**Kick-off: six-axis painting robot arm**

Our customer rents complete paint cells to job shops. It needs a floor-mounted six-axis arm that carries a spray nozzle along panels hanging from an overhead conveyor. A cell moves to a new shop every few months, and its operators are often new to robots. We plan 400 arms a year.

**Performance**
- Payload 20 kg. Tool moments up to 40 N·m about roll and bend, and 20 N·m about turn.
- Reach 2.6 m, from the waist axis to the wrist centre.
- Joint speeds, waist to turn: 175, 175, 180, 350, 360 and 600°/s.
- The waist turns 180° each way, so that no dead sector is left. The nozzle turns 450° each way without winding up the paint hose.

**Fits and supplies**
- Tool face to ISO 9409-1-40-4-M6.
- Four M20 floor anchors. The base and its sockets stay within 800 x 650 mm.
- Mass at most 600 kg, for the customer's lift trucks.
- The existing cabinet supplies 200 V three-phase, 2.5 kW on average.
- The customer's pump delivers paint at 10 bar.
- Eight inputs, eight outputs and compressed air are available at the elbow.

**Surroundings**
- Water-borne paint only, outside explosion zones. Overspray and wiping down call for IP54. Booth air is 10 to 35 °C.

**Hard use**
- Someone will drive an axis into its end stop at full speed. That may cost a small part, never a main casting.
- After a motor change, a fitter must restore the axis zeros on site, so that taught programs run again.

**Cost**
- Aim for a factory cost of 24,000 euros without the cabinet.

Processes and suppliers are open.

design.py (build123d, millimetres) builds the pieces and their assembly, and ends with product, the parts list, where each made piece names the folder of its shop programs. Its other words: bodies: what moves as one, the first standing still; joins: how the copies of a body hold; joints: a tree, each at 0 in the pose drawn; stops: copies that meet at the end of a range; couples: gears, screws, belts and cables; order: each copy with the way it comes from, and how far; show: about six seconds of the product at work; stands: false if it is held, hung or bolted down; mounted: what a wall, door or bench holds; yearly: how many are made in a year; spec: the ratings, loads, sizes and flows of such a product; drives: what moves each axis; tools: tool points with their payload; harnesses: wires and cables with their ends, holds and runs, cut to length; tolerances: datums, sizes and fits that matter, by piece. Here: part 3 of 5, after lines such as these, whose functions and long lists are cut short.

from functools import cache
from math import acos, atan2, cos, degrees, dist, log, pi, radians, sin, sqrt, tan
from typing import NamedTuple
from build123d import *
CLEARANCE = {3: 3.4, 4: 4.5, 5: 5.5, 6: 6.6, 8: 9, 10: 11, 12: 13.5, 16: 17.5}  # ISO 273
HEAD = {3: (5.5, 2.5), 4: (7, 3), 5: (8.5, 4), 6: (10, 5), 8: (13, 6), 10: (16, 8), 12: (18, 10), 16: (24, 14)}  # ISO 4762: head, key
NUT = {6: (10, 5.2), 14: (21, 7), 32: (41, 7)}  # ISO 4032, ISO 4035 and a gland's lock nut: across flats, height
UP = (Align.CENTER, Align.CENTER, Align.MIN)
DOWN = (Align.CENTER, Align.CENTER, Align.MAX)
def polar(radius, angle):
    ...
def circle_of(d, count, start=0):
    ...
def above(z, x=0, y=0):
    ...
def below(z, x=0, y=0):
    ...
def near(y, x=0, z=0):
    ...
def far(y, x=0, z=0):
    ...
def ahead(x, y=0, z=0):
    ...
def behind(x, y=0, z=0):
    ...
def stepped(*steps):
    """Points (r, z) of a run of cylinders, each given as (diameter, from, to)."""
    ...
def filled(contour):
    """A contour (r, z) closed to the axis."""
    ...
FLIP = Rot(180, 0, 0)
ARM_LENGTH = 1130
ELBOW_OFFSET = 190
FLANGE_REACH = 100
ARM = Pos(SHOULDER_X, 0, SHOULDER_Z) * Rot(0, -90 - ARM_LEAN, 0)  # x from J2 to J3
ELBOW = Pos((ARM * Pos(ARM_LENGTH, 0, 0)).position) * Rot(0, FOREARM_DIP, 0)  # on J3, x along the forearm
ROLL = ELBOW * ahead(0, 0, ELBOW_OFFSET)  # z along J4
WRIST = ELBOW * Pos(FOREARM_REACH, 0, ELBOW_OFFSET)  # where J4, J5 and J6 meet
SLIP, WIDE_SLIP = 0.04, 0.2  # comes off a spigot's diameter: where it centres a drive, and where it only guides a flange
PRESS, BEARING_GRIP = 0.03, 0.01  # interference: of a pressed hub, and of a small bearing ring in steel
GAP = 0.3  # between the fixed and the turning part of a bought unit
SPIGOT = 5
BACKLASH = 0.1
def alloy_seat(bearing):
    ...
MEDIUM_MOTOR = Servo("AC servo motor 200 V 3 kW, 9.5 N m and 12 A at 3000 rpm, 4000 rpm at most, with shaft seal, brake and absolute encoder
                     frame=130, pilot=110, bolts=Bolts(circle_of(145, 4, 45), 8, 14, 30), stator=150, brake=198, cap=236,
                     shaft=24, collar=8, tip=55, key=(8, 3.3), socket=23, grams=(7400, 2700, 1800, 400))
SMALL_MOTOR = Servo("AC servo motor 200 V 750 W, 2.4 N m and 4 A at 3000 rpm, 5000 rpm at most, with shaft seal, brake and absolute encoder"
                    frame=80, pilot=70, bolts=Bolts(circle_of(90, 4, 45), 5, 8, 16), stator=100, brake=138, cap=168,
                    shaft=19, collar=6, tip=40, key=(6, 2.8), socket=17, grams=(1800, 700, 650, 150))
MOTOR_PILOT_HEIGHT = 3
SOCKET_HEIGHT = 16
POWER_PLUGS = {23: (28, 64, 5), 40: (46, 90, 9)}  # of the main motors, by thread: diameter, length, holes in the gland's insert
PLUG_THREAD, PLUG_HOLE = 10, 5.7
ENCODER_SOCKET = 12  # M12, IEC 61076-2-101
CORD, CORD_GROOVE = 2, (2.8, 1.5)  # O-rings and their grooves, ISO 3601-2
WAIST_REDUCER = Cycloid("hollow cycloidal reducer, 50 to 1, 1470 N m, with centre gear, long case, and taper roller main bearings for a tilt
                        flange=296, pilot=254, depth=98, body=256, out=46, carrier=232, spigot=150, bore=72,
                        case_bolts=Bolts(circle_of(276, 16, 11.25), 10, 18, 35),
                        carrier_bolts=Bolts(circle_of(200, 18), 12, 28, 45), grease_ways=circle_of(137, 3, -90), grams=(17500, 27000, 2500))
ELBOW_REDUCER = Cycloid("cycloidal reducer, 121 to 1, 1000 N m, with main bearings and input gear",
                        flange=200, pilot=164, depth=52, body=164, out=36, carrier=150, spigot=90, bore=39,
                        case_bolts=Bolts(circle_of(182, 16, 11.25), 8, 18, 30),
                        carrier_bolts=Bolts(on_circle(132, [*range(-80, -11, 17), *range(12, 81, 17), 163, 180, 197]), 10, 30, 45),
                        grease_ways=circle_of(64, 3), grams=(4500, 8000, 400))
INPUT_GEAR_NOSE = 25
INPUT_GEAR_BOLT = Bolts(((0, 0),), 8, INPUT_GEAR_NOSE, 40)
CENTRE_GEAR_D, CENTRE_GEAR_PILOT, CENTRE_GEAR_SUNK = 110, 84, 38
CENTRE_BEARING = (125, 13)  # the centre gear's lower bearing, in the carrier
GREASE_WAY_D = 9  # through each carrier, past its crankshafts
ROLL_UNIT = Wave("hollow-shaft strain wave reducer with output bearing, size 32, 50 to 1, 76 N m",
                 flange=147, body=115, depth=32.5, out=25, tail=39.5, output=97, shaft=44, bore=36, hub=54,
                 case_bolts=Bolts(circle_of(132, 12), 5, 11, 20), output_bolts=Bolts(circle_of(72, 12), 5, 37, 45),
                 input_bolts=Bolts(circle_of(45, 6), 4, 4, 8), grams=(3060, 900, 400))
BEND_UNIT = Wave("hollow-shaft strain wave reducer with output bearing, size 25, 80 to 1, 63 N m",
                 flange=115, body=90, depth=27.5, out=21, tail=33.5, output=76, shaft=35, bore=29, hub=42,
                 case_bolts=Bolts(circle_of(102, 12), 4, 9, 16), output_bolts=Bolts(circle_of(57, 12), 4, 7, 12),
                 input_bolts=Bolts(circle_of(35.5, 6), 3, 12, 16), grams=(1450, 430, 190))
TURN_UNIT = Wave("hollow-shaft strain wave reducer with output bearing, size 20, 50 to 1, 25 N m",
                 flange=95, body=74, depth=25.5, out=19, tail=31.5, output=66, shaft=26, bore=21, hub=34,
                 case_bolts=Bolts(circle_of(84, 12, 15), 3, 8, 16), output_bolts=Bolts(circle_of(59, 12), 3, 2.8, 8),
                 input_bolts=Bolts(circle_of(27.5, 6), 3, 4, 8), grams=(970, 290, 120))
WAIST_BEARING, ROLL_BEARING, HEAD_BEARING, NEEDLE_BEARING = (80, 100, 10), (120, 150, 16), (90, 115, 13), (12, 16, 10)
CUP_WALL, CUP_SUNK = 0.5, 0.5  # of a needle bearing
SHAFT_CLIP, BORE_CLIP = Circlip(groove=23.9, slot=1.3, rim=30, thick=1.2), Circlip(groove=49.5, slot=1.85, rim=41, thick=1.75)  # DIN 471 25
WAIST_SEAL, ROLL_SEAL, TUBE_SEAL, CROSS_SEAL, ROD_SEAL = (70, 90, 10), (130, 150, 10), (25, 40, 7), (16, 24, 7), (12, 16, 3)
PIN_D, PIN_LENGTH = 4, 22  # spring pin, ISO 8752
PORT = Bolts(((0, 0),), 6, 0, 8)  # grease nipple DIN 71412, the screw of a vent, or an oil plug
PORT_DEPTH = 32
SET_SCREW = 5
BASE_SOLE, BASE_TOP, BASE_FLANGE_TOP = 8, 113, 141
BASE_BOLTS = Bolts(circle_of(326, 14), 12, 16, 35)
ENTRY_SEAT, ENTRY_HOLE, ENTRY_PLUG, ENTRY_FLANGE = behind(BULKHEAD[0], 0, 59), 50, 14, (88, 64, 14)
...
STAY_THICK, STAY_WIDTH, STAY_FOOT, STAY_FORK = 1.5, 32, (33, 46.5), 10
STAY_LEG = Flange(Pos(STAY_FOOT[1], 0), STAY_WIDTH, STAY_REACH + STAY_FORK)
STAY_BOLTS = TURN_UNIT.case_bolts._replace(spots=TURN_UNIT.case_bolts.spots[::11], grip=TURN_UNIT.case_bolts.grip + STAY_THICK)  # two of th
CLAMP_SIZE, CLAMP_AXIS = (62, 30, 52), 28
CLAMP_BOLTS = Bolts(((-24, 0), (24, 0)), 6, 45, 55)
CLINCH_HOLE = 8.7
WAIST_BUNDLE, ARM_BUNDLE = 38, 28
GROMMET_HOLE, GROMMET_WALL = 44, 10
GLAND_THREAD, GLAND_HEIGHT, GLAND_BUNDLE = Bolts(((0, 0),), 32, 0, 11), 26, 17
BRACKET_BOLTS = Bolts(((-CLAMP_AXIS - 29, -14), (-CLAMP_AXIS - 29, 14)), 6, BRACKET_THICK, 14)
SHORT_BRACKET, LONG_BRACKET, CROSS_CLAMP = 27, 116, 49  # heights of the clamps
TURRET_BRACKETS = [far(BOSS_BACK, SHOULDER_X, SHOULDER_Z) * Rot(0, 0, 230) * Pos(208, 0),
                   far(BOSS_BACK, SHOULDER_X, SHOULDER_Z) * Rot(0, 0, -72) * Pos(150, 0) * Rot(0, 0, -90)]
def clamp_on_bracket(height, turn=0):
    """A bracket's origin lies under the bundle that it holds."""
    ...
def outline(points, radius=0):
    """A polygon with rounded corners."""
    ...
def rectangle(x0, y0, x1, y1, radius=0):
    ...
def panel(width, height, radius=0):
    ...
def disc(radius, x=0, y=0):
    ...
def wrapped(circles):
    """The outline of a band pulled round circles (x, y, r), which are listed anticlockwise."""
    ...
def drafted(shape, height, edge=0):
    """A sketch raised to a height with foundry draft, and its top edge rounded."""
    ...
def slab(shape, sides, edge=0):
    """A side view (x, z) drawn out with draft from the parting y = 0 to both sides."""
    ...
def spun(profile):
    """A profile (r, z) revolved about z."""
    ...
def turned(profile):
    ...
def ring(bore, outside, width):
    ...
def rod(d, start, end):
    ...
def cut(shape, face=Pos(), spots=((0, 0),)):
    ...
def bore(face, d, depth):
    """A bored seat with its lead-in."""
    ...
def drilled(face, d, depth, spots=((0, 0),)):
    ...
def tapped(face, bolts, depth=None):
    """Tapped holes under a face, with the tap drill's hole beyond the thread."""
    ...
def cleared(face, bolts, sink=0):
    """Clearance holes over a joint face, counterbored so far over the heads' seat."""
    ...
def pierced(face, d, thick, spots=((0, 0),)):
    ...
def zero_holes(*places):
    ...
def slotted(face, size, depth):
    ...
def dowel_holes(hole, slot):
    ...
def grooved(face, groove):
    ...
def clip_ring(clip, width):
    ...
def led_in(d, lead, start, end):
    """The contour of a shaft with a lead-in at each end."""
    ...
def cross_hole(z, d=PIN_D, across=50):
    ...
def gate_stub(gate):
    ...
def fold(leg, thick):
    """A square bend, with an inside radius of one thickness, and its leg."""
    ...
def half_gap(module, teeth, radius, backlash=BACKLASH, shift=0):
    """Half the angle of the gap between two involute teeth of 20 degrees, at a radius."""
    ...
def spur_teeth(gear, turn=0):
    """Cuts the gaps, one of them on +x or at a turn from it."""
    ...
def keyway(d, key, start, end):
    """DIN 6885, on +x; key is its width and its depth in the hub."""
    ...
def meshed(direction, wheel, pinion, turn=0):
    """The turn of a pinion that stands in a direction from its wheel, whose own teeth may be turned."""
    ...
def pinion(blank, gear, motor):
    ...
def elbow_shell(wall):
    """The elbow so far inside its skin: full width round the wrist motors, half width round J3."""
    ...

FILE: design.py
def case_section(shrink=0):
    """The gear case's eight sides, with a slight ridge on the parting."""
    (x, y), rest = CASE_OUTLINE[0], CASE_OUTLINE
    points = [rest[0], (0, y + 2.5), *rest[1:5], (0, -y - 2.5), *rest[5:]]
    with BuildSketch() as sketch:
        add(outline([(u - shrink * (u > 0) + shrink * (u < 0), v * (1 - shrink / 600)) for u, v in points]))
        fillet([v for v in sketch.vertices() if abs(v.X) > 1], CASE_CORNER)
    return sketch.sketch


def stop_arc():
    (inner, outer), (start, end) = ELBOW_RIB, ELBOW_RIB_ENDS
    with BuildSketch() as arc:
        Circle(outer)
        Circle(inner, mode=Mode.SUBTRACT)
        add(outline([(0, 0), polar(2 * outer, start), polar(2 * outer, end)]), mode=Mode.INTERSECT)
        fillet(arc.vertices(), 5)
    return arc.sketch


@cache
def elbow_housing_body(stock=0):
    with BuildPart() as body:
        add(elbow_shell(0))
        split(bisect_by=Plane.YZ.offset(BULGE_END + 6), keep=Keep.BOTTOM)
        loft([ahead(x, 0, ELBOW_OFFSET) * case_section(shrink) for x, shrink in ((BULGE_START, 24), (BULGE_END, 0), (ELBOW_FACE + stock, 0))], ruled=True)
        add(near(-ELBOW_HALF + 30) * drafted(disc(ELBOW_BOSS_R), 30 - ELBOW_HALF - ELBOW_SEAT.position.Y + stock))
        add(far(0) * drafted(panel(ELBOW_MOTOR_PAD, ELBOW_MOTOR_PAD, 22), ELBOW_MOTOR_SEAT.position.Y + stock))
        add(COVER_SEAT * Pos(0, 0, -12) * drafted(panel(*COVER_SIZE, COVER_CORNER), 12 + stock))
        cut(drafted(rectangle(*ELBOW_NOTCH, 8), 20).mirror(Plane.XY), near(-ELBOW_HALF - 20))
        add(near(ELBOW_RIB_TOP + 60) * drafted(stop_arc(), 60, 3))
        for pad in [rectangle(*ELBOW_LEDGE, 4), *(disc(radius, x, z) for x, z, radius in ELBOW_SPOTS)]:
            add(near(ELBOW_WALL - ELBOW_HALF) * drafted(pad, ELBOW_WALL + ELBOW_RELIEF, 2))
    return body.part


@cache
def elbow_room():
    with BuildPart() as room:
        add(elbow_shell(ELBOW_WALL))
        split(bisect_by=Plane.YZ.offset(ELBOW_ROOM_END), keep=Keep.BOTTOM)
        cut(spun(filled(stepped((ELBOW_REDUCER.flange + 2, -ELBOW_HALF, ELBOW_BOSS_INSIDE), (2 * ELBOW_SLEEVE_R, ELBOW_BOSS_INSIDE, 0)))), far(0))
        pierced(ELBOW_BOND * FLIP, ELBOW_BOND_D, 2 * ELBOW_WALL)
        extrude(ahead(ELBOW_ROOM_END - 5, 0, ELBOW_OFFSET) * outline(MOTOR_OPENING, 8), ELBOW_FACE - ELBOW_ROOM_END + 10)
        extrude(COVER_SEAT * Pos(0, 0, -20) * panel(*WINDOW_SIZE, COVER_CORNER - 10), 25)
    return room.part


def make_elbow_housing():
    front = ahead(ELBOW_FACE, 0, ELBOW_OFFSET)
    with BuildPart() as housing:
        add(elbow_housing_body())
        gate_stub(ELBOW_GATE)
        cut(elbow_room())
        bore(*ELBOW_BORE)
        cut(rod(ELBOW_GEAR_ROOM, -ELBOW_HALF, ELBOW_FLOOR), far(0))
        tapped(ELBOW_SEAT, ELBOW_REDUCER.case_bolts)
        bore(*ELBOW_MOTOR_BORE)
        tapped(ELBOW_MOTOR_SEAT, MEDIUM_MOTOR.bolts)
        tapped(front, CASE_BOLTS)
        dowel_holes(*ELBOW_DOWEL_SEATS)
        tapped(COVER_SEAT, COVER_BOLTS)
        bore(ELBOW_CABLE_HOLE, GROMMET_HOLE, GROMMET_WALL + 1)
        tapped(ELBOW_CABLE_HOLE, BRACKET_BOLTS)
        tapped(near(-ELBOW_HALF), ELBOW_PAD_THREADS)
        drilled(near(-ELBOW_HALF), *PLATE_HOLE, PLATE_HOLES)
        tapped(ELBOW_BOND, BOND_BOLT)
        zero_holes(ELBOW_ZERO)
        for port in (ELBOW_NIPPLE, ELBOW_VENT):
            tapped(port, PORT, PORT_DEPTH)
    return housing.part


def make_cover_gasket():
    with BuildPart() as gasket:
        with BuildSketch():
            add(panel(*COVER_SIZE, COVER_CORNER))
            add(panel(*WINDOW_SIZE, COVER_CORNER - 10), mode=Mode.SUBTRACT)
        extrude(amount=GASKET)
        cleared(Pos(), COVER_BOLTS)
    return gasket.part


def make_elbow_cover():
    with BuildPart() as cover:
        extrude(panel(*COVER_SIZE, COVER_CORNER), COVER_THICK)
        cleared(Pos(), COVER_BOLTS)
        for place, d in ((TOOL_OUTLET, ROUND_CUTOUT + 0.4), (AIR_OUTLET, AIR_THREAD.d), (COVER_GLAND, GLAND_THREAD.d + 0.4), (COVER_STUD, EARTH_BOLT.d)):
            pierced(place, d, COVER_THICK)
        pierced(TOOL_OUTLET, ROUND_BOLTS.d, COVER_THICK, ROUND_BOLTS.spots)
    return cover.part


WRIST_MOTOR_SEATS = [Pos(polar(centres, direction)) * FLIP * Rot(0, 0, turn) for centres, direction, turn in WRIST_MOTORS.values()]


def make_motor_plate():
    with BuildPart() as plate:
        extrude(case_section(), PLATE_THICK)
        cleared(Pos(), CASE_BOLTS)
        pierced(Pos(), DOWEL_D, PLATE_THICK, CASE_DOWELS)
        for seat in WRIST_MOTOR_SEATS:
            bore(seat, SMALL_MOTOR.pilot, PLATE_THICK)
            tapped(seat, SMALL_MOTOR.bolts)
        cleared(below(PLATE_THICK), PLATE_BOLTS, PLATE_THICK)
        bore(below(0), alloy_seat(NEEDLE_BEARING), PLATE_THICK)
        pierced(below(PLATE_THICK), *ROD_RELIEF)
    return plate.part


@cache
def gear_case_body(stock=0):
    with BuildPart() as body:
        add(above(CASE_BACK) * drafted(case_section(), NOSE_START - CASE_BACK))
        add(spun(filled([(200, CASE_BACK), (200, CASE_SHOULDER - 38), (NOSE_R[0] + 3, NOSE_START - 2)])), mode=Mode.INTERSECT)
        add(spun(filled([on_nose(NOSE_START - 4), on_nose(CASE_END + stock)])))
        add(GUIDE_SEAT * Pos(0, 6, -60) * drafted(panel(GUIDE_LUG[0], GUIDE_LUG[1] + 12, 8), 60))
        if stock:
            add(above(CASE_BACK) * FLIP * drafted(case_section(), stock))
    return body.part


@cache
def gear_case_room():
    return above(CASE_BACK - 5) * drafted(outline(CASE_ROOM, 30), CASE_ROOM_END - CASE_BACK + 5, 6)


def make_gear_case():
    with BuildPart() as case:
        add(gear_case_body())
        cut(gear_case_room())
        bore(*NOSE_PILOT)
        tapped(above(CASE_END), ROLL_CAP_BOLTS)
        bore(*ROLL_UNIT_BORE)
        tapped(above(ROLL_SEAT), ROLL_UNIT.case_bolts)
        cleared(above(ELBOW_FACE), CASE_BOLTS, NOSE_START - CASE_SHOULDER)
        dowel_holes(*CASE_DOWEL_SEATS)
        tapped(GUIDE_SEAT, GUIDE_BOLTS)
        tapped(below(CASE_BACK), PLATE_BOLTS)
        zero_holes(CASE_ZERO)
        for port in CASE_PORTS:
            pierced(port, PORT_SINK, NOSE_START - port.position.Z)
            tapped(port, PORT, PORT_DEPTH)
    return case.part


def make_roll_bearing_housing():
    with BuildPart() as housing:
        add(turned(ROLL_HOUSING))
        cleared(above(CASE_END), ROLL_CAP_BOLTS)
    return housing.part


def make_roll_cap():
    with BuildPart() as cap:
        add(turned(ROLL_CAP))
        cleared(above(CASE_END), ROLL_CAP_BOLTS, NOSE_END - CASE_END - ROLL_CAP_BOLTS.grip)
    return cap.part


def make_hose_guide():
    with BuildPart() as guide:
        with BuildSketch() as plate:
            add(rectangle(*GUIDE_PLATE))
            fillet(plate.vertices().group_by(Axis.X)[-1], 6)
            add(disc(GUIDE_EYE[2] / 2, *GUIDE_EYE[:2]), mode=Mode.SUBTRACT)
        extrude(amount=GUIDE_THICK)
        fold(GUIDE_LEG, GUIDE_THICK)
        cleared(Pos(), GUIDE_BOLTS)
    return guide.part


def make_roll_pinion():
    return pinion(ROLL_PINION_BLANK, ROLL_PINION, SMALL_MOTOR)


def make_wrist_pinion():
    return pinion(WRIST_PINION_BLANK, WRIST_PINION, SMALL_MOTOR)


def make_roll_wheel():
    with BuildPart() as wheel:
        add(turned(ROLL_WHEEL_BLANK))
        spur_teeth(ROLL_WHEEL)
        cleared(FLIP, ROLL_UNIT.input_bolts)
    return wheel.part


TUBE_KEYWAY = (TUBE_KEY[0], TUBE_KEY[1] - TUBE_KEY_SUNK + 0.1)


def make_tube_wheel():
    with BuildPart() as wheel:
        add(turned(TUBE_WHEEL_BLANK))
        spur_teeth(TUBE_WHEEL)
        keyway(TUBE_D, TUBE_KEYWAY, 0, TUBE_WHEEL_LENGTH)
    return wheel.part


def make_rod_wheel():
    with BuildPart() as wheel:
        add(turned(ROD_WHEEL_BLANK))
        spur_teeth(ROD_WHEEL, ROD_WHEEL_TURN)
        cross_hole(ROD_WHEEL_PIN)
    return wheel.part


# ============================================ Forearm ============================================


def make_roll_hub():
    with BuildPart() as hub:
        add(turned(ROLL_HUB))
        cleared(above(ROLL_FACE), ROLL_UNIT.output_bolts, ROLL_HUB_END - ROLL_FACE - ROLL_UNIT.output_bolts.grip)
        tapped(above(ROLL_HUB_END), ROLL_FLANGE_BOLTS)
        drilled(above(ROLL_HUB_END, *HUB_DOWEL), *CLOCK_HOLE)
    return hub.part


def make_roll_spacer():
    return ring(*ROLL_SPACER)


def make_roll_flange():
    with BuildPart() as flange:
        add(turned(ROLL_FLANGE))
        cleared(above(ROLL_HUB_END), ROLL_FLANGE_BOLTS)
        pierced(above(NOSE_END), ROOT_BOLTS.d, FOREARM_START - NOSE_END, ROOT_BOLTS.spots)
        for face in (below(ROLL_BEARING_END, *HUB_DOWEL), above(FOREARM_START, *ROOT_DOWEL)):
            drilled(face, *CLOCK_HOLE)
        zero_holes(ROLL_ZERO)
    return flange.part


def forearm_body():
    with BuildPart() as body:
        add(spun(filled(FOREARM)))
        for side in (1, -1):
            extrude(Plane.XZ * outline([(side * r, z) for r, z in FOREARM_FLAT]), FOREARM[0][0], both=True, mode=Mode.SUBTRACT)
    return body.part


def make_forearm():
    with BuildPart() as forearm:
        add(forearm_body())
        cut(spun(filled(FOREARM_ROOM)))
        bore(below(FOREARM_START), FOREARM_PILOTS[0], SPIGOT + 1)
        bore(above(FOREARM_END), FOREARM_PILOTS[1], SPIGOT + 1)
        cleared(above(FOREARM_START), ROOT_BOLTS)
        tapped(above(FOREARM_END), COLLAR_BOLTS)
        for face in (below(FOREARM_START, *ROOT_DOWEL), above(FOREARM_END, *COLLAR_DOWEL)):
            drilled(face, *CLOCK_HOLE)
    return forearm.part


def make_collar():
    with BuildPart() as collar:
        add(turned(COLLAR))
        cleared(above(FOREARM_END), COLLAR_BOLTS, COLLAR_END - FOREARM_END - COLLAR_BOLTS.grip)
        cleared(below(COLLAR_END), WRIST_BOLTS, COLLAR_END - FOREARM_END - WRIST_BOLTS.grip)
        cut(clip_ring(BORE_CLIP, BORE_CLIP.slot), BORE_CLIP_SEAT)
        pierced(EYE_SEAT, EYE_COLLAR[0] + 2, 2)
        tapped(EYE_SEAT, EYE_THREAD)
        for face in (below(FOREARM_END, *COLLAR_DOWEL), above(COLLAR_END, *COLLAR_DOWEL)):
            drilled(face, *CLOCK_HOLE)
    return collar.part


TUBE_KEY_SEATS = [ahead(TUBE_D / 2 - TUBE_KEY_SUNK, 0, z) for z in (TUBE_START + TUBE_KEY_AT, TUBE_END - TUBE_KEY_AT)]
TUBE_ENDS = [(below(TUBE_START), NEEDLE_DEPTH), (above(TUBE_END), NEEDLE_DEPTH + 2 * ROD_SEAL[2])]  # face, depth of the needle bearing's seat
ROD_PINS = (ROD_WHEEL_AT + ROD_WHEEL_PIN, APEX - SMALL_MITRE.back + MITRE_PIN)
TUBE_CONTOUR = led_in(TUBE_D, TUBE_LEAD, TUBE_START, TUBE_END)
ROD_CONTOUR = led_in(ROD_D, ROD_LEAD, ROD_START, ROD_END)


def make_drive_tube():
    with BuildPart() as tube:
        add(spun(TUBE_CONTOUR + stepped((TUBE_BORE, TUBE_END, TUBE_START))))
        cut(clip_ring(SHAFT_CLIP, SHAFT_CLIP.slot), SHAFT_CLIP_SEAT)
        for end, depth in TUBE_ENDS:
            drilled(end, NEEDLE_SEAT, depth)
            drilled(end, BUSH_WAY, BUSH_DEPTH - ROD_BUSH[2])
            drilled(end, BUSH_SEAT, BUSH_DEPTH)
        for seat in TUBE_KEY_SEATS:
            cut(make_key(TUBE_KEY), seat)
    return tube.part


def make_drive_rod():
    with BuildPart() as shaft:
        add(spun(filled(ROD_CONTOUR)))
        for z in ROD_PINS:
            cross_hole(z)
    return shaft.part


def make_steady_sleeve():
    return turned(SLEEVE)


# ============================================= Wrist =============================================


@cache
def wrist_housing_body(stock=0):
    with BuildPart() as body:
        add(slab(wrapped(WRIST_SIDE), (-CHEEK - stock, CHEEK + stock)))
        add(ahead(0) * spun(filled([(WRIST_NECK[0][0], WRIST_BACK - stock), *WRIST_NECK[1:]])), mode=Mode.INTERSECT)
    return body.part


@cache
def fork_room():
    with BuildPart() as room:
        extrude(Plane.XZ * outline(FORK_ROOM, 8), FORK, both=True)
    return room.part


def make_wrist_housing():
    back = behind(WRIST_BACK)
    with BuildPart() as housing:
        add(wrist_housing_body())
        cut(fork_room())
        bore(back, WRIST_PILOT, SPIGOT + 1)
        cut(rod(MITRE_BORE, -MITRE_BORE_DEPTH, 0), back)
        tapped(back, WRIST_BOLTS)
        drilled(behind(WRIST_BACK, *COLLAR_DOWEL), *CLOCK_HOLE)
        zero_holes(WRIST_ZERO)
        # Far cheek: the J5 unit and its cross shaft
        bore(far(CHEEK), BEND_UNIT.flange + 2, CHEEK - BEND_FLANGE)
        bore(far(BEND_FLANGE), BEND_UNIT.body, BEND_FLANGE - FORK + 1)
        tapped(far(BEND_FLANGE), BEND_UNIT.case_bolts)
        bore(*LONG_CARTRIDGE_BORE)
        tapped(far(CHEEK, -BELT_CENTRES), LONG_CARTRIDGE_BOLTS)
        # Near cheek: the head's bearing and the cross shaft of J6
        bore(near(-CHEEK), *HEAD_BEARING_SEAT)
        cut(rod(HEAD_BEARING_SHOULDER, 0, CHEEK), near(0))
        bore(*SHORT_CARTRIDGE_BORE)
        tapped(near(-CHEEK, -BELT_CENTRES), SHORT_CARTRIDGE_BOLTS)
        for seat, _, bolt in IDLER_POSTS:
            tapped(seat, bolt)
        for cheek in (near(-CHEEK), far(CHEEK)):
            tapped(cheek, LID_BOLTS)
            drilled(cheek, *WRIST_FIXTURE_SINK, WRIST_FIXTURE)
        pierced(far(-CHEEK), WRIST_FIXTURE_HOLE, 2 * CHEEK, WRIST_FIXTURE)
        for port in WRIST_PORTS:
            pierced(port, PORT_SINK, 5)
            tapped(port, PORT, WRIST_PORT_DEPTH)
        pierced(NECK_SEAT, *NECK_SINK)
        tapped(NECK_SEAT, NECK_THREAD)
    return housing.part


@cache
def head_body():
    with BuildPart() as body:
        add(far(0) * rod(2 * HEAD_R, -HEAD_HALF, HEAD_HALF))
        add(ahead(0) * spun(filled(HEAD_NOSE)))
    return body.part


def make_head():
    with BuildPart() as head:
        add(head_body())
        bore(near(-HEAD_HALF), HEAD_BORE, HEAD_HALF + BEND_FACE - BEND_UNIT.output_bolts.grip)
        tapped(near(-HEAD_HALF), TRUNNION_BOLTS)
        bore(far(HEAD_HALF), BEND_UNIT.output, HEAD_HALF - BEND_FACE)
        cleared(near(BEND_FACE), BEND_UNIT.output_bolts)
        cut(rod(BEND_UNIT.shaft + 3, BEND_FACE - 2, HEAD_HALF), far(0))
        bore(ahead(TURN_SEAT), TURN_UNIT.body, TURN_UNIT.depth + 0.5)
        cut(rod(HEAD_THROAT, THROAT_START, TURN_SEAT), ahead(0))
        tapped(ahead(TURN_SEAT), TURN_UNIT.case_bolts)
        for port in HEAD_PORTS:
            pierced(port, PORT_SINK, 5)
            tapped(port, PORT, HEAD_PORT_DEPTH)
        zero_holes(*HEAD_ZEROS)
    return head.part


def make_trunnion():
    with BuildPart() as trunnion:
        add(turned(TRUNNION))
        cleared(above(HEAD_HALF), TRUNNION_BOLTS, TRUNNION_BOLTS.d)
    return trunnion.part


def cartridge(profile, bolts):
    with BuildPart() as body:
        add(turned(profile))
        cleared(above(CHEEK), bolts)
    return body.part


def make_short_cartridge():
    return cartridge(SHORT_CARTRIDGE, SHORT_CARTRIDGE_BOLTS)

def make_long_cartridge():
    return cartridge(LONG_CARTRIDGE, LONG_CARTRIDGE_BOLTS)


def cross_shaft(gear, span):
    with BuildPart() as shaft:
        add(turned(filled(cross_shaft_contour(gear, span))))
        for seat in cross_key_seats(gear, span):
            cut(make_key(CROSS_KEY), seat)
        for face in cross_shaft_faces(gear, span):
            tapped(face, END_BOLT)
    return shaft.part


def make_short_cross_shaft():
    return cross_shaft(CROSS_MITRE, SHORT_SPAN)


def make_long_cross_shaft():
    return cross_shaft(LARGE_MITRE, LONG_SPAN)


def make_gear_spacer():
    return turned(GEAR_SPACER)


def idler_post(span, bolt):
    with BuildPart() as post:
        add(turned(idler_post_profile(span)))
        grooved(above(idler_height(span) + IDLER_JOURNAL[1]), IDLER_GROOVE)
        cleared(Pos(), bolt, IDLER_JOURNAL[1])
        drilled(*IDLER_HOOK)
    return post.part


def make_long_idler_post():
    return idler_post(LONG_SPAN, LONG_IDLER_BOLT)


def make_short_idler_post():
    return idler_post(SHORT_SPAN, SHORT_IDLER_BOLT)


def groove_flank():
    """One side of a pulley's groove on +x: where its round root ends, where the tip radius starts, and where that meets the rim."""
    centre, along, across = Vector(PULLEY_R - GROOVE_DEPTH + GROOVE_R, 0), Vector(polar(1, GROOVE_FLARE)), Vector(polar(1, GROOVE_FLARE + 90))
    root = centre + across * GROOVE_R
    tip = root + along * (sqrt((PULLEY_R - GROOVE_TIP) ** 2 - (root.dot(across) + GROOVE_TIP) ** 2) - root.dot(along))
    return [(spot.X, spot.Y) for spot in (root, tip, (tip + across * GROOVE_TIP).normalized() * PULLEY_R)]


def pulley_grooves(start, end):
    root, tip, rim = groove_flank()
    with BuildSketch() as groove:
        with BuildLine():
            RadiusArc((PULLEY_R - GROOVE_DEPTH, 0), root, GROOVE_R)
            Line(root, tip)
            RadiusArc(tip, rim, -GROOVE_TIP)
            Polyline(rim, (PULLEY_R + 1, rim[1]), (PULLEY_R + 1, 0))
            mirror(about=Plane.XZ)
        make_face()
    with BuildSketch(Plane.XY.offset(start)) as grooves:
        with PolarLocations(0, PULLEY_TEETH):
            add(groove.sketch)
    extrude(grooves.sketch, end - start, dir=(0, 0, 1), mode=Mode.SUBTRACT)


def make_bend_pulley():
    with BuildPart() as pulley:
        add(turned(BEND_PULLEY))
        pulley_grooves(0, BEND_UNIT.input_bolts.grip)
        cleared(Pos(), BEND_UNIT.input_bolts)
    return pulley.part


def make_turn_hub():
    with BuildPart() as hub:
        add(turned(TURN_HUB))
        cleared(below(TURN_INPUT), TURN_UNIT.input_bolts)
        cross_hole(SMALL_MITRE.back - MITRE_PIN)
    return hub.part


def make_tool_flange():
    with BuildPart() as flange:
        add(turned(TOOL_FLANGE))
        cleared(Pos(), TURN_UNIT.output_bolts, TOOL_FLANGE_THICK)
        pierced(Pos(), TOOL_BOLTS.d, TOOL_FLANGE_THICK, TOOL_BOLTS.spots)
        pierced(Pos(TOOL_PIN), TOOL_PIN_D, TOOL_FLANGE_THICK)
        zero_holes(TOOL_ZERO)
    return flange.part


def make_nozzle_holder():
    with BuildPart() as holder:
        add(turned(ADAPTER))
        cleared(Pos(), TOOL_BOLTS, ADAPTER_LENGTH)
        slotted(TOOL_SLOT_SEAT, TOOL_SLOT, TOOL_SLOT_DEPTH)
        tapped(above(ADAPTER_LENGTH), SWIVEL_THREAD)
    return holder.part


def make_nozzle_ring():
    return turned(NOZZLE_RING)


def make_swivel_stay():
    slot = PAINT_STEM[0] + 0.6
    with BuildPart() as stay:
        with BuildSketch():
            add(rectangle(STAY_FOOT[0], -STAY_WIDTH / 2, STAY_FOOT[1], STAY_WIDTH / 2))
            Circle(TURN_UNIT.body / 2 + 0.5, mode=Mode.SUBTRACT)
        extrude(amount=STAY_THICK)
        fold(STAY_LEG, STAY_THICK)
        with BuildSketch(ahead(STAY_FOOT[1], 0, STAY_LEG.height)):
            SlotCenterToCenter(2 * STAY_FORK + 2, slot, rotation=90)
        extrude(amount=2 * STAY_THICK, mode=Mode.SUBTRACT)
        cleared(Pos(), STAY_BOLTS)
    return stay.part


def lid_dome(crown, wall=0):
    """The belt's hood on a wrist cover, so far inside its skin."""
    sections = [(LID_FOOT, LID_RIM_THICK - 1), (crown[:2], crown[2] - wall)]
    with BuildPart() as dome:
        loft([Pos(0, 0, z) * wrapped([(0, 0, big - wall), (-BELT_CENTRES, 0, small - wall)]) for (big, small), z in sections], ruled=True)
        fillet(dome.faces().sort_by(Axis.Z)[-1].edges(), 7 - wall)
    return dome.part


def lid_disc(crown, wall=0):
    """The raised disc on the near cover."""
    foot, top, height = LID_DISC
    return [spun(filled([(foot - wall / 2, crown[2] - 1 - wall), (top - wall / 4, crown[2] + height - wall)]))] * (crown == NEAR_LID)


def lid_mouth():
    return wrapped([(x, 0, radius - LID_WALL + 0.6) for x, radius in zip((0, -BELT_CENTRES), LID_FOOT)])


@cache
def lid_body(crown, stock=0):
    with BuildPart() as body:
        add([above(-stock) * drafted(wrapped(LID_RIM), LID_RIM_THICK + stock, 2), lid_dome(crown), *lid_disc(crown)])
        if crown == NEAR_LID:
            add(LID_PLUG_SEAT * above(-LID_DISC[2]) * drafted(disc(LID_PLUG_BOSS / 2), LID_DISC[2]))
            add(LID_PAD_SEAT * drafted(panel(*LID_PAD[:2], 10), LID_PAD[2], 1))
            cut(drafted(disc(5), 2, 1), LID_PAD_SEAT * below(LID_PAD[2]), LID_DIMPLES)
    return body.part


@cache
def lid_room(crown):
    with BuildPart() as room:
        add([above(-2) * drafted(lid_mouth(), LID_RIM_THICK + 1.5), lid_dome(crown, LID_WALL), *lid_disc(crown, LID_WALL)])
    return room.part


def lid(crown):
    with BuildPart() as body:
        add(lid_body(crown))
        gate_stub(LID_GATE)
        cut(lid_room(crown))
        cleared(Pos(), LID_BOLTS, 2)
    return body.part


def make_wrist_gasket():
    with BuildPart() as gasket:
        with BuildSketch():
            add(wrapped(LID_RIM))
            add(lid_mouth(), mode=Mode.SUBTRACT)
        extrude(amount=GASKET)
        cleared(Pos(), LID_BOLTS)
    return gasket.part


def make_near_wrist_cover():
    with BuildPart() as cover:
        add(lid(NEAR_LID))
        pierced(LID_PLUG_SEAT * FLIP, LID_PLUG.d, LID_DISC[2] + LID_WALL)
    return cover.part


def make_far_wrist_cover():
    return lid(FAR_LID)


# ========================================= Bought pieces =========================================


def prism(sides, across, start, end, mode=Mode.ADD):
    with BuildSketch(Plane.XY.offset(start)) as sketch:
        RegularPolygon(across / 2, sides, major_radius=False, rotation=180 / sides)
    extrude(sketch.sketch, end - start, mode=mode)


@cache
def make_screw(d, length):
    head, key = HEAD[d]
    with BuildPart() as screw:
        add(spun(filled([*stepped((d, -length, 0), (head, 0, 0.9 * d)), (0.44 * head, d)])))
        prism(6, key, 0.45 * d, d, Mode.SUBTRACT)
    return screw.part


def make_nut(d):
    across, height = NUT[d]
    with BuildPart() as nut:
        prism(6, across, 0, height)
        pierced(Pos(), d, height)
    return nut.part


def make_clinch_nut():
    return spun(stepped((CLINCH_HOLE, -0.9, 0), (11, 0, 4), (CLAMP_BOLTS.d, 4, -0.9)))


def make_shoulder_screw():
    with BuildPart() as screw:
        add(spun(filled(stepped((DOG_BOLTS.d, -DOG_BOLTS.length, -DOG_BOLTS.grip), (DOG_GUIDE, -DOG_BOLTS.grip, 0), (30, 0, 14)))))
        prism(6, 10, 6, 14, Mode.SUBTRACT)
    return screw.part


def make_o_ring(mean):
    with BuildPart() as cord:
        Torus(mean / 2, CORD / 2)
    return cord.part


def o_ring_groove(face, mean):
    width, depth = CORD_GROOVE
    cut(ring(mean - width, mean + width, depth), face)


def motor_ring(motor):
    return round(motor.pilot) + 5


def rotor_d(motor):
    return round(0.52 * motor.frame)


def shaft_thread(motor):
    return (5, 16) if motor is SMALL_MOTOR else (8, 20)


def power_socket(motor):
    """Its mouth: to the side on the main motors, to the rear on the wrist motors."""
    if motor is SMALL_MOTOR:
        return above(motor.brake, motor.frame / 2 + 12)
    return ahead(motor.frame / 2 + SOCKET_HEIGHT, 0, (motor.stator + motor.brake) / 2)


def encoder_socket(motor):
    if motor is SMALL_MOTOR:
        return above(motor.cap + 10)
    return ahead(0.4 * motor.frame + SOCKET_HEIGHT, 0, (motor.brake + motor.cap) / 2)


def socket(mouth, d):
    add(mouth * rod(d + 4, -SOCKET_HEIGHT - 4, 0))
    cut(ring(d - 3, d, 12), mouth * FLIP)


@cache
def make_stator(motor):
    with BuildPart() as stator:
        extrude(panel(motor.frame, motor.frame, 0.12 * motor.frame), motor.bolts.grip)
        prism(8, motor.frame - 2, 0, motor.stator)
        add(turned(filled(stepped((motor.pilot - SLIP, -MOTOR_PILOT_HEIGHT, 1)))))
        cut(spun(filled(stepped((motor.shaft + 6 + 2 * GAP, -MOTOR_PILOT_HEIGHT, 24), (rotor_d(motor) + 2, 24, motor.stator)))))
        o_ring_groove(Pos(), motor_ring(motor))
        cleared(Pos(), motor.bolts)
    return stator.part


@cache
def make_brake(motor):
    with BuildPart() as brake:
        prism(8, motor.frame - 4, motor.stator, motor.brake)
        if motor is SMALL_MOTOR:
            extrude(Pos(motor.frame / 2, 0, motor.brake - 20) * panel(10, 16), 7)
            socket(power_socket(motor), motor.socket)
        else:
            d, neck = motor.socket, -PLUG_THREAD - 2
            add(power_socket(motor) * spun(filled(stepped((d + 4, -SOCKET_HEIGHT - 4, neck), (d, neck, 0), (d - 4, 0, neck)))))
        cut(spun(filled(stepped((motor.shaft + 2 * GAP, motor.stator, motor.stator + 16), (rotor_d(motor) + 2, motor.stator + 16, motor.stator + 22),
                                (motor.shaft + 2 * GAP, motor.stator + 22, motor.brake)))))
    return brake.part


@cache
def make_power_plug(motor):
    """Coupling nut, shell and gland, whose rubber insert seals and grips each lead in a hole of its own."""
    d, (across, length, leads) = motor.socket, POWER_PLUGS[motor.socket]
    with BuildPart() as body:
        add(turned(filled(stepped((d - 4.2, -PLUG_THREAD, 0), (d, 0, -PLUG_THREAD), (across, -PLUG_THREAD, 10), (across - 3, 10, length)))))
        prism(6, across - 1, length - 16, length - 4)
        pierced(below(length), PLUG_HOLE, 14, circle_of((PLUG_HOLE + 2) / sin(pi / leads), leads))
    return body.part


@cache
def make_encoder(motor):
    with BuildPart() as cap:
        prism(8, 0.8 * motor.frame, motor.brake, motor.cap)
        chamfer(cap.faces().sort_by(Axis.Z)[-1].edges(), 4)
        socket(encoder_socket(motor), ENCODER_SOCKET)
        cut(rod(44, motor.brake, motor.brake + 12))
    return cap.part


@cache
def make_rotor(motor):
    """Shaft with its key, magnets, brake disc and code disc."""
    d, (width, height), (thread, depth) = motor.shaft, motor.key, shaft_thread(motor)
    with BuildPart() as rotor:
        add(spun(filled(stepped((d - 0.02, -motor.tip, -motor.collar), (d + 6, -motor.collar, 24 + GAP), (rotor_d(motor), 24 + GAP, motor.stator - 4),
                                (d, motor.stator - 4, motor.stator + 16 + GAP), (rotor_d(motor), motor.stator + 16 + GAP, motor.stator + 22 - GAP),
                                (d, motor.stator + 22 - GAP, motor.brake + 5), (40, motor.brake + 5, motor.brake + 7)))))
        extrude(Pos(0, 0, 3 - motor.tip) * rectangle(d / 4, 0.01 - width / 2, d / 2 + height - 0.3, width / 2 - 0.01), motor.tip - motor.collar - 6)
        cut(rod(thread, -motor.tip, depth - motor.tip))
    return rotor.part


def make_reducer_case(unit):
    bore_d, ring_d = unit.carrier + 2 * GAP, unit.carrier - 20
    with BuildPart() as case:
        add(turned(stepped((unit.pilot - SLIP / 2, 6 - unit.depth, 0), (unit.flange, 0, unit.case_bolts.grip), (unit.body, unit.case_bolts.grip, unit.out - 4),
                           (bore_d, unit.out - 4, 0), (ring_d, 0, -unit.depth / 2), (bore_d, -unit.depth / 2, 6 - unit.depth))))
        o_ring_groove(Pos(), unit.pilot + 5)
        cleared(Pos(), unit.case_bolts)
    return case.part


def make_reducer_carrier(unit):
    waist = (-unit.depth / 2 - GAP, GAP)
    with BuildPart() as carrier:
        add(turned(stepped((unit.carrier, -unit.depth, waist[0]), (unit.carrier - 20 - 2 * GAP, *waist), (unit.carrier, waist[1], unit.out),
                           (unit.spigot - SLIP, unit.out, unit.out + SPIGOT), (unit.bore, unit.out + SPIGOT, -unit.depth))))
        if unit is WAIST_REDUCER:
            cut(rod(CENTRE_GEAR_D + 2 * GAP, -unit.depth, CENTRE_GEAR_SUNK - unit.depth))
            pierced(below(CENTRE_GEAR_SUNK - unit.depth), CENTRE_BEARING[0] + 2 * GAP, CENTRE_BEARING[1] + 2 * GAP)
        cut(rod(GREASE_WAY_D, -unit.depth, unit.out + SPIGOT), Pos(), unit.grease_ways)
        o_ring_groove(below(unit.out), unit.spigot + 10)
        pierced(above(unit.out - unit.carrier_bolts.thread), unit.carrier_bolts.d, unit.carrier_bolts.thread, unit.carrier_bolts.spots)
    return carrier.part


CENTRE_GEAR_FACE = TURRET_SOLE - WAIST_GEARS_Z


def make_centre_gear():
    shoulder, end = TURRET_SOLE - WAIST_BEARING_AT, CENTRE_GEAR_SUNK - WAIST_REDUCER.depth - GAP
    tip = shoulder - WAIST_BEARING[2]
    with BuildPart() as gear:
        add(turned(stepped((WAIST_BEARING[0] + BEARING_GRIP, tip + 1, shoulder), (CENTRE_GEAR_PILOT - SLIP, shoulder, CENTRE_GEAR_FACE), (CENTRE_GEAR_D, CENTRE_GEAR_FACE, end - CENTRE_BEARING[1]),
                           (CENTRE_BEARING[0], end - CENTRE_BEARING[1], end), (WAIST_REDUCER.bore, end, tip + 1))))
        pierced(above(CENTRE_GEAR_FACE), WAIST_WHEEL_BOLTS.d, WAIST_WHEEL_BOLTS.thread, WAIST_WHEEL_BOLTS.spots)
    return gear.part


def make_input_gear(unit, motor):
    seat = motor.tip - motor.collar
    with BuildPart() as gear:
        add(turned(stepped((unit.bore - 1, 0, seat + INPUT_GEAR_NOSE), (CLEARANCE[INPUT_GEAR_BOLT.d], seat + INPUT_GEAR_NOSE, seat + 1), (motor.shaft, seat + 1, 0))))
        keyway(motor.shaft, motor.key, 0, seat)
    return gear.part


def make_wave_housing(unit):
    with BuildPart() as housing:
        add(turned(stepped((unit.body - SLIP, -unit.depth, 0), (unit.flange, 0, unit.case_bolts.grip), (unit.body - SLIP, unit.case_bolts.grip, unit.out - 3),
                           (unit.output + 2 * GAP, unit.out - 3, 2), (unit.shaft + 2 * GAP, 2, -unit.depth))))
        cleared(Pos(), unit.case_bolts)
    return housing.part


def make_wave_output(unit):
    bolts = unit.output_bolts
    with BuildPart() as output:
        add(turned(stepped((unit.output - SLIP, 2 + GAP, unit.out), (unit.shaft + 2 * GAP, unit.out, 2 + GAP))))
        pierced(above(unit.out - bolts.thread), bolts.d, bolts.thread, bolts.spots)
    return output.part


def make_wave_generator(unit):
    bolts = unit.input_bolts
    with BuildPart() as shaft:
        add(spun(stepped((unit.hub - SLIP, -unit.tail, -unit.depth - GAP), (unit.shaft, -unit.depth - GAP, unit.out - 1), (unit.bore, unit.out - 1, -unit.tail))))
        pierced(above(-unit.tail), bolts.d, bolts.thread, bolts.spots)
    return shaft.part


def race(size):
    return size[0] + 0.32 * (size[1] - size[0])


def make_inner_ring(size):
    return ring(size[0], race(size), size[2])


def make_outer_ring(size):
    return ring(race(size) + 2 * GAP, *size[1:])


def make_needle_bearing(size):
    return ring(size[0] + SLIP, *size[1:])


def make_closed_needle_bearing():
    inside, outside, width = NEEDLE_BEARING
    return spun(filled(stepped((outside, 0, width), (inside + SLIP, width, CUP_WALL))))


def make_circlip(clip):
    with BuildPart() as circlip:  # without its lugs
        add(clip_ring(clip, clip.thick))
        extrude(rectangle(-clip.groove, -2, 0, 2), clip.thick, mode=Mode.SUBTRACT)
    return circlip.part


def make_lip_seal(size):
    lip, rim, width = size[0] / 2, size[1] / 2, size[2]
    wall = min((rim - lip) / 5, 1.5)
    return spun([(lip + wall, 0), (rim, 0), (rim, width), (rim - wall, width), (rim - wall, wall), (lip + 2 * wall, wall),
                 (lip + 1.7 * wall, width - 0.7 * wall), (lip, width - 1.4 * wall), (lip, width - 2 * wall)])


@cache
def make_mitre_gear(gear):
    """The apex of its cones is the origin, and the heel of a gap lies on +x."""
    module, slant = MITRE_MODULE, sqrt(0.5)
    cone = module * gear.teeth / 2 / slant
    toe = 1 - gear.face / cone

    def heel(height, size=1):
        return size * (cone + height) * slant, size * (cone - height) * slant

    def gap(size):
        flank = []
        for height in (-1.25 * module, -0.6 * module, 0, 0.6 * module, 1.3 * module):
            (r, z), angle = heel(height, size), half_gap(module, gear.teeth / slant, cone + height, 2 * BACKLASH) / slant
            flank.append((r, r * tan(radians(angle)), z))
        twist = gear.hand * degrees(tan(radians(MITRE_SPIRAL)) * log(size) / slant)
        return Rot(0, 0, twist) * Face(Wire.make_polygon(flank + [(x, -y, z) for x, y, z in flank[::-1]]))

    front, back = heel(-1.7 * module, toe), heel(-1.7 * module)
    with BuildPart() as tooth_space:
        loft([gap(toe - 0.08 + (1.16 - toe) * k / 3) for k in range(4)])
    with BuildPart() as body:
        add(spun([(gear.bore / 2, gear.front), (front[0], gear.front), heel(module, toe), heel(module), back,
                  *stepped((gear.hub, back[1], gear.back - 1), (gear.bore + 6, gear.back - 1, gear.back)), (gear.bore / 2, gear.back)]))
        with PolarLocations(0, gear.teeth):
            add(tooth_space.part, mode=Mode.SUBTRACT)
        if gear is TUBE_MITRE:
            keyway(TUBE_D, TUBE_KEYWAY, 0, gear.back)
            pierced(SET_SCREW_MOUTH * FLIP, SET_SCREW, gear.hub / 2)
        elif gear is SMALL_MITRE:
            cross_hole(gear.back - MITRE_PIN, across=gear.hub + 1)
        else:
            keyway(gear.bore, CROSS_KEYWAY, 0, gear.back)
    return body.part


@cache
def make_pulley(flanged):
    with BuildPart() as pulley:
        add(spun(stepped((26, 0, PULLEY_HUB), (2 * PULLEY_R, PULLEY_HUB, PULLEY_LENGTH), (ROD_D, PULLEY_LENGTH, 0))))
        pulley_grooves(PULLEY_HUB, PULLEY_LENGTH)
        if flanged:
            add([above(z) * ring(ROD_D, 2 * PULLEY_R + 4, PULLEY_RIM) for z in (PULLEY_HUB, PULLEY_LENGTH - PULLEY_RIM)])
        keyway(ROD_D, CROSS_KEYWAY, 0, PULLEY_LENGTH)
    return pulley.part


def belt_loop(radius):
    """A line of the belt that lies at a radius round both pulleys, and is dented by the idler."""
    half, reach = BELT_CENTRES / 2, PULLEY_R + BELT_LAND + BELT_BACK + IDLER_BEARING[1] / 2
    tilt = 90 - degrees(acos(reach / dist((half, 0), (0, IDLER_AT))) + atan2(IDLER_AT, half))
    leave, meet = Vector(half, 0) + Vector(polar(radius, tilt + 90)), Vector(0, IDLER_AT) + Vector(polar(reach - radius, tilt - 90))
    with BuildSketch() as loop:
        with BuildLine():
            Line((-half, -radius), (half, -radius))
            for side in (1, -1):
                ThreePointArc((side * half, -radius), (side * (half + radius), 0), (side * leave.X, leave.Y))
                Line((side * leave.X, leave.Y), (side * meet.X, meet.Y))
            ThreePointArc(meet, (0, IDLER_AT - reach + radius), (-meet.X, meet.Y))
        make_face()
    return loop.sketch


@cache
def make_belt():
    with BuildPart() as belt:
        with BuildSketch():
            add(belt_loop(PULLEY_R + BELT_LAND + BELT_BACK))
            add(belt_loop(PULLEY_R), mode=Mode.SUBTRACT)
            with Locations((0, 0.5 - PULLEY_R)), GridLocations(BELT_PITCH, 0, 23, 1):  # teeth on the straight span only
                Circle(BELT_TOOTH_R)
        extrude(amount=BELT_WIDTH / 2, both=True)
    return belt.part


def make_key(size):
    width, height, length = size
    with BuildPart() as key:
        with BuildSketch():
            SlotOverall(length, width, rotation=90)
        extrude(amount=height)
    return key.part


def make_set_screw(d, length):
    with BuildPart() as screw:
        Cylinder(d / 2, length, align=DOWN)
        prism(6, d / 2, -0.45 * d, 0, Mode.SUBTRACT)
    return screw.part


def make_spring_pin(length):
    return ring(PIN_D - 1.6, PIN_D, length)


def make_dowel(d, length):
    return turned(filled(stepped((d, 0, length))))


def make_grease_nipple():
    with BuildPart() as nipple:
        add(spun([(0.8, -5.5), *stepped((PORT.d, -5.5, 0), (4.6, 0, 6)), (3.25, 8), (2.2, 10.5), (0.8, 10.5)]))
        prism(6, 7, 0, 3)
    return nipple.part


def make_cable_clamp(bundle):
    width, length, height = CLAMP_SIZE
    with BuildPart() as clamp:
        extrude(panel(width, length, 8), height)
        cut(rod(bundle, -length, length), near(0, 0, CLAMP_AXIS))
        cleared(Pos(), CLAMP_BOLTS, height)
    return clamp.part


def make_cable_entry():
    with BuildPart() as entry:  # its insert has a hole for each cable, drawn as one
        extrude(panel(*ENTRY_FLANGE[:2], 10), ENTRY_FLANGE[2])
        add(turned(filled(stepped((ENTRY_HOLE, -ENTRY_PLUG, 1)))))
        cut(rod(WAIST_BUNDLE, -ENTRY_PLUG, ENTRY_FLANGE[2]))
        cleared(Pos(), ENTRY_BOLTS)
    return entry.part


def make_cable_gland():
    d = GLAND_THREAD.d
    with BuildPart() as gland:  # its insert has a hole for each cable, drawn as one
        add(spun(filled([*stepped((d, -GLAND_THREAD.length, GLAND_HEIGHT - 5)), (d / 2 - 4, GLAND_HEIGHT)])))
        prism(6, d + 4, 0, 5)
        prism(6, d + 4, 9, GLAND_HEIGHT - 6)
        cut(rod(GLAND_BUNDLE, -GLAND_THREAD.length, GLAND_HEIGHT))
    return gland.part


def make_grommet(hole, wall, lip=0):
    """With a lip, it closes round a bundle of that size."""
    inside = [(lip, 2, 0), (hole - 5, 0, -wall - 2)] if lip else [(hole - 5, 2, -wall - 2)]
    return turned(stepped((hole + 6, -wall - 2, -wall), (hole, -wall, 0), (hole + 6, 0, 2), *inside))


def make_power_inlet():
    width, length, height = POWER_HOUSING
    with BuildPart() as inlet:
        extrude(panel(width, length, 4), POWER_BOLTS.grip)
        extrude(panel(width, length - 20, 4), height)
        extrude(panel(POWER_CUTOUT[0] - 2, POWER_CUTOUT[1] - 2, 2), -SOCKET_HEIGHT)
        extrude(above(8) * panel(*POWER_CUTOUT, 2), height, mode=Mode.SUBTRACT)
        with Locations(POWER_MODULES[0] * above(8)), GridLocations(7, 7, 4, 8):
            Cylinder(1.25, 10, align=UP)
        with Locations(POWER_MODULES[1] * above(8)), GridLocations(14, 10, 2, 2):
            Cylinder(2, 10, align=UP)
        cleared(Pos(), POWER_BOLTS)
    return inlet.part


@cache
def make_round_socket():
    with BuildPart() as inlet:
        extrude(panel(ROUND_SOCKET, ROUND_SOCKET, 3), ROUND_BOLTS.grip)
        add(spun(filled(stepped((ROUND_CUTOUT, -SOCKET_HEIGHT, 0), (22, 0, 22), (18, 22, 8)))))
        cleared(Pos(), ROUND_BOLTS)
    return inlet.part


def make_hose_fitting(thread, tail):
    with BuildPart() as fitting:
        prism(6, thread.d + 2, 0, 6)
        add(spun(filled(stepped((thread.d - 2, -tail, -thread.length), (thread.d, -thread.length, 0), (thread.d + 1, 0, 14), (thread.d - 2, 14, 17)))))
        cut(rod(6, -tail, 17))
    return fitting.part


def make_swivel_spindle():
    start, end = SWIVEL_BODY
    with BuildPart() as spindle:
        add(turned(filled(stepped((SWIVEL_THREAD.d, -SWIVEL_THREAD.length, 0), (SWIVEL_COLLAR, 0, start), (SWIVEL_SPINDLE, start, SWIVEL_LENGTH)))))
        prism(6, SWIVEL_COLLAR, end, SWIVEL_LENGTH)
        cross_hole(PAINT_PORT_AT, PAINT_BORE)
        cut(rod(PAINT_BORE + 2, PAINT_PORT_AT - PAINT_BORE, SWIVEL_LENGTH))
        pierced(below(SWIVEL_LENGTH), NOZZLE_THREAD.d, NOZZLE_THREAD.thread)
        o_ring_groove(below(SWIVEL_LENGTH), NOZZLE_SEAL)
    return spindle.part


def make_swivel_body():
    start, end = SWIVEL_BODY
    with BuildPart() as body:  # without its bearings and seals
        add(turned(filled(stepped((SWIVEL_D, start + SLIP, end - SLIP)))))
        add(PAINT_INLET * rod(PAINT_WASHER[1] + 2, -PAINT_PORT.length, 0))
        cut(rod(SWIVEL_SPINDLE + SLIP, start, end))
        cut(rod(SWIVEL_SPINDLE + PAINT_BORE, PAINT_PORT_AT - PAINT_BORE / 2, PAINT_PORT_AT + PAINT_BORE / 2))
        pierced(PAINT_INLET * FLIP, PAINT_PORT.d, PAINT_PORT.thread)
    return body.part


def make_paint_fitting():
    d, length = PAINT_STEM
    with BuildPart() as fitting:
        prism(6, PAINT_WASHER[1], 0, 6)
        add(turned(filled(stepped((d, -PAINT_PORT.length, length)))))
        cut(rod(PAINT_BORE, -PAINT_PORT.length, length))
    return fitting.part


def make_hose_eye():
    (collar, height), (inside, outside) = EYE_COLLAR, EYE_RING
    with BuildPart() as eye:
        add(spun(filled([*stepped((EYE_THREAD.d, -EYE_THREAD.length, 0), (collar, 0, height / 2)), (collar / 3, height)])))
        with Locations((0, 0, outside / 2 + 0.5)):
            Torus((outside + inside) / 4, (outside - inside) / 4, rotation=(90, 0, 0))
    return eye.part


def make_battery_case():
    with BuildPart() as case:
        extrude(panel(*BATTERY_FLANGE[:2], 5), BATTERY_FLANGE[2])
        extrude(above(-BATTERY_BACK) * panel(BATTERY_CUTOUT, BATTERY_CUTOUT, 5), BATTERY_BACK + BATTERY_FRONT)
        pierced(above(BATTERY_FRONT - CELL_LENGTH), CELL_D + 0.4, CELL_LENGTH, CELLS)
        cleared(Pos(), BATTERY_BOLTS)
    return case.part


def make_battery_cap():
    width, length, thick = BATTERY_FLANGE
    with BuildPart() as cap:
        extrude(above(thick) * panel(width, length, 5), thick)
        extrude(above(thick) * panel(width, BATTERY_CUTOUT + 4, 5), BATTERY_FRONT + BATTERY_WALL - thick)
        extrude(panel(BATTERY_CUTOUT + 0.4, BATTERY_CUTOUT + 0.4, 5), BATTERY_FRONT, mode=Mode.SUBTRACT)
        cleared(Pos(), BATTERY_BOLTS)
    return cap.part


def make_cell():
    return spun(filled(stepped((CELL_D, 0, CELL_LENGTH - 1.5), (7, CELL_LENGTH - 1.5, CELL_LENGTH))))

def make_standoff():
    with BuildPart() as standoff:
        prism(6, 5.5, 0, STANDOFF)
        Cylinder(BOARD_BOLTS.d / 2, PANEL_THICK, align=DOWN)
        cut(rod(BOARD_BOLTS.d, STANDOFF - 7, STANDOFF))
    return standoff.part


# ============================================ Places ============================================

WAIST_ROTOR = above(WAIST_MOTOR_Z, -WAIST_CENTRES) * Rot(0, 0, meshed(180, WAIST_WHEEL, WAIST_PINION))
ELBOW_MOTOR = ELBOW * ELBOW_MOTOR_SEAT
SHOULDER_CARRIER = ARM * near(SHOULDER_SEAT.position.Y)
ELBOW_CARRIER = ARM * near(ELBOW_SEAT.position.Y, ARM_LENGTH)
PLATE = ROLL * above(ELBOW_FACE)
WRIST_STATORS = [PLATE * seat for seat in WRIST_MOTOR_SEATS]
WRIST_ROTORS = [PLATE * Pos(polar(centres, direction)) * Rot(0, 0, meshed(direction, *pair)) * FLIP
                for (centres, direction, _), pair in zip(WRIST_MOTORS.values(), ((ROLL_WHEEL, ROLL_PINION), (TUBE_WHEEL, WRIST_PINION), (ROD_WHEEL, WRIST_PINION, ROD_WHEEL_TURN)))]
ROLL_GEARING, BEND_GEARING, TURN_GEARING = ROLL * above(ROLL_SEAT), WRIST * near(BEND_SEAT), WRIST * ahead(TURN_SEAT)
MITRES = ROLL * below(APEX)
BEND_CROSS = WRIST * far(0, -BELT_CENTRES) * Rot(0, 0, 180 / LARGE_MITRE.teeth)
TURN_CROSS = WRIST * near(0, -BELT_CENTRES) * Rot(0, 0, 180 / SMALL_MITRE.teeth)
HEAD_CROSS = WRIST * near(0) * Rot(0, 0, 180 / SMALL_MITRE.teeth)
CROSS_SHAFTS = [(BEND_CROSS, LARGE_MITRE, LONG_SPAN), (TURN_CROSS, CROSS_MITRE, SHORT_SPAN), (HEAD_CROSS, CROSS_MITRE, SHORT_SPAN)]
MITRE_BEARINGS = [place * above(span[0]) for place, _, span in CROSS_SHAFTS]
SMALL_BEARINGS = [place * above(cross_collar(span)[1]) for place, _, span in CROSS_SHAFTS]
CROSS_ENDS = [place * face for place, gear, span in CROSS_SHAFTS for face in cross_shaft_faces(gear, span)]
CROSS_KEYS = [place * seat for place, gear, span in CROSS_SHAFTS for seat in cross_key_seats(gear, span)]
STEADY_BEARINGS = [ROLL * above(z) for z in (STEADY_AT, SLEEVE_START + CUP_SUNK)]
CLOCK_DOWELS = [ROLL * above(z - CLOCK_DOWEL[1] / 2, *spot) for z, spot in ((FOREARM_START, ROOT_DOWEL), (FOREARM_END, COLLAR_DOWEL), (COLLAR_END, COLLAR_DOWEL), (ROLL_HUB_END, HUB_DOWEL))]
IDLERS = [WRIST * seat * above(idler_height(span)) for seat, span, _ in IDLER_POSTS]
PINNED = [*(ROLL * above(z) for z in ROD_PINS), WRIST * ahead(SMALL_MITRE.back - MITRE_PIN)]
LIDS = [WRIST * near(-CHEEK - GASKET_GAP), WRIST * far(CHEEK + GASKET_GAP)]
TOOL = WRIST * ahead(FLANGE_REACH)
SWIVEL = TOOL * above(ADAPTER_LENGTH + RING_THICK)
PANEL_FRONT = PANEL * above(PANEL_THICK)
BOARD = PANEL * BOARD_SEAT * above(STANDOFF)
COVER_FRONT = ELBOW * COVER_SEAT * above(GASKET_GAP + COVER_THICK)
ROUND_SOCKETS = [*(PANEL_FRONT * inlet for inlet in SIGNAL_INLETS), COVER_FRONT * TOOL_OUTLET]
AIR_UNIONS = [PANEL_FRONT * AIR_INLET, COVER_FRONT * AIR_OUTLET]
EARTH_STUDS = [PANEL * EARTH_STUD * FLIP, COVER_FRONT * COVER_STUD * below(-COVER_THICK)]
BONDS = [*BASE_BONDS, BOX_SEAT * above(GASKET_GAP) * BOX_BOND, ARM * ARM_BOND, ELBOW * ELBOW_BOND]
GLAND = COVER_FRONT * COVER_GLAND
CABLE_HOLES = [*(ARM * hole for hole in ARM_CABLE_HOLES), ELBOW * ELBOW_CABLE_HOLE]
WAIST_CLAMP = TURRET_BRACKETS[0] * clamp_on_bracket(CROSS_CLAMP, 90)
ARM_CLAMPS = [TURRET_BRACKETS[1] * clamp_on_bracket(LONG_BRACKET), *(hole * clamp_on_bracket(SHORT_BRACKET) for hole in CABLE_HOLES)]
CLAMPS = [WAIST_CLAMP, *ARM_CLAMPS]
NIPPLES = [*TURRET_NIPPLES, ELBOW * ELBOW_NIPPLE]
VENTS = [*TURRET_VENTS, ELBOW * ELBOW_VENT]
DRAINS = [above(BASE_TOP) * DRAIN_SEAT, *(ARM * drain for drain in ARM_DRAINS)]
OIL_PORTS = [*(ROLL * port for port in CASE_PORTS), *(WRIST * port for port in WRIST_PORTS + HEAD_PORTS)]
IN_GROOVE = above(CORD_GROOVE[1] / 2)

SCREWS = {  # each set of cap screws, and the joint faces that it stands on
    "Base screw": (BASE_BOLTS, [above(BASE_TOP)]),
    "Box screw": (BOX_BOLTS, [BOX_SEAT]),
    "Power inlet screw": (POWER_BOLTS, [PANEL_FRONT * POWER_INLET]),
    "Socket screw": (ROUND_BOLTS, ROUND_SOCKETS),
    "Battery screw": (BATTERY_BOLTS, [PANEL_FRONT * BATTERY]),
    "Board screw": (BOARD_BOLTS, [BOARD]),
    "Earth screw": (EARTH_BOLT, EARTH_STUDS),
    "Bond screw": (BOND_BOLT, BONDS),
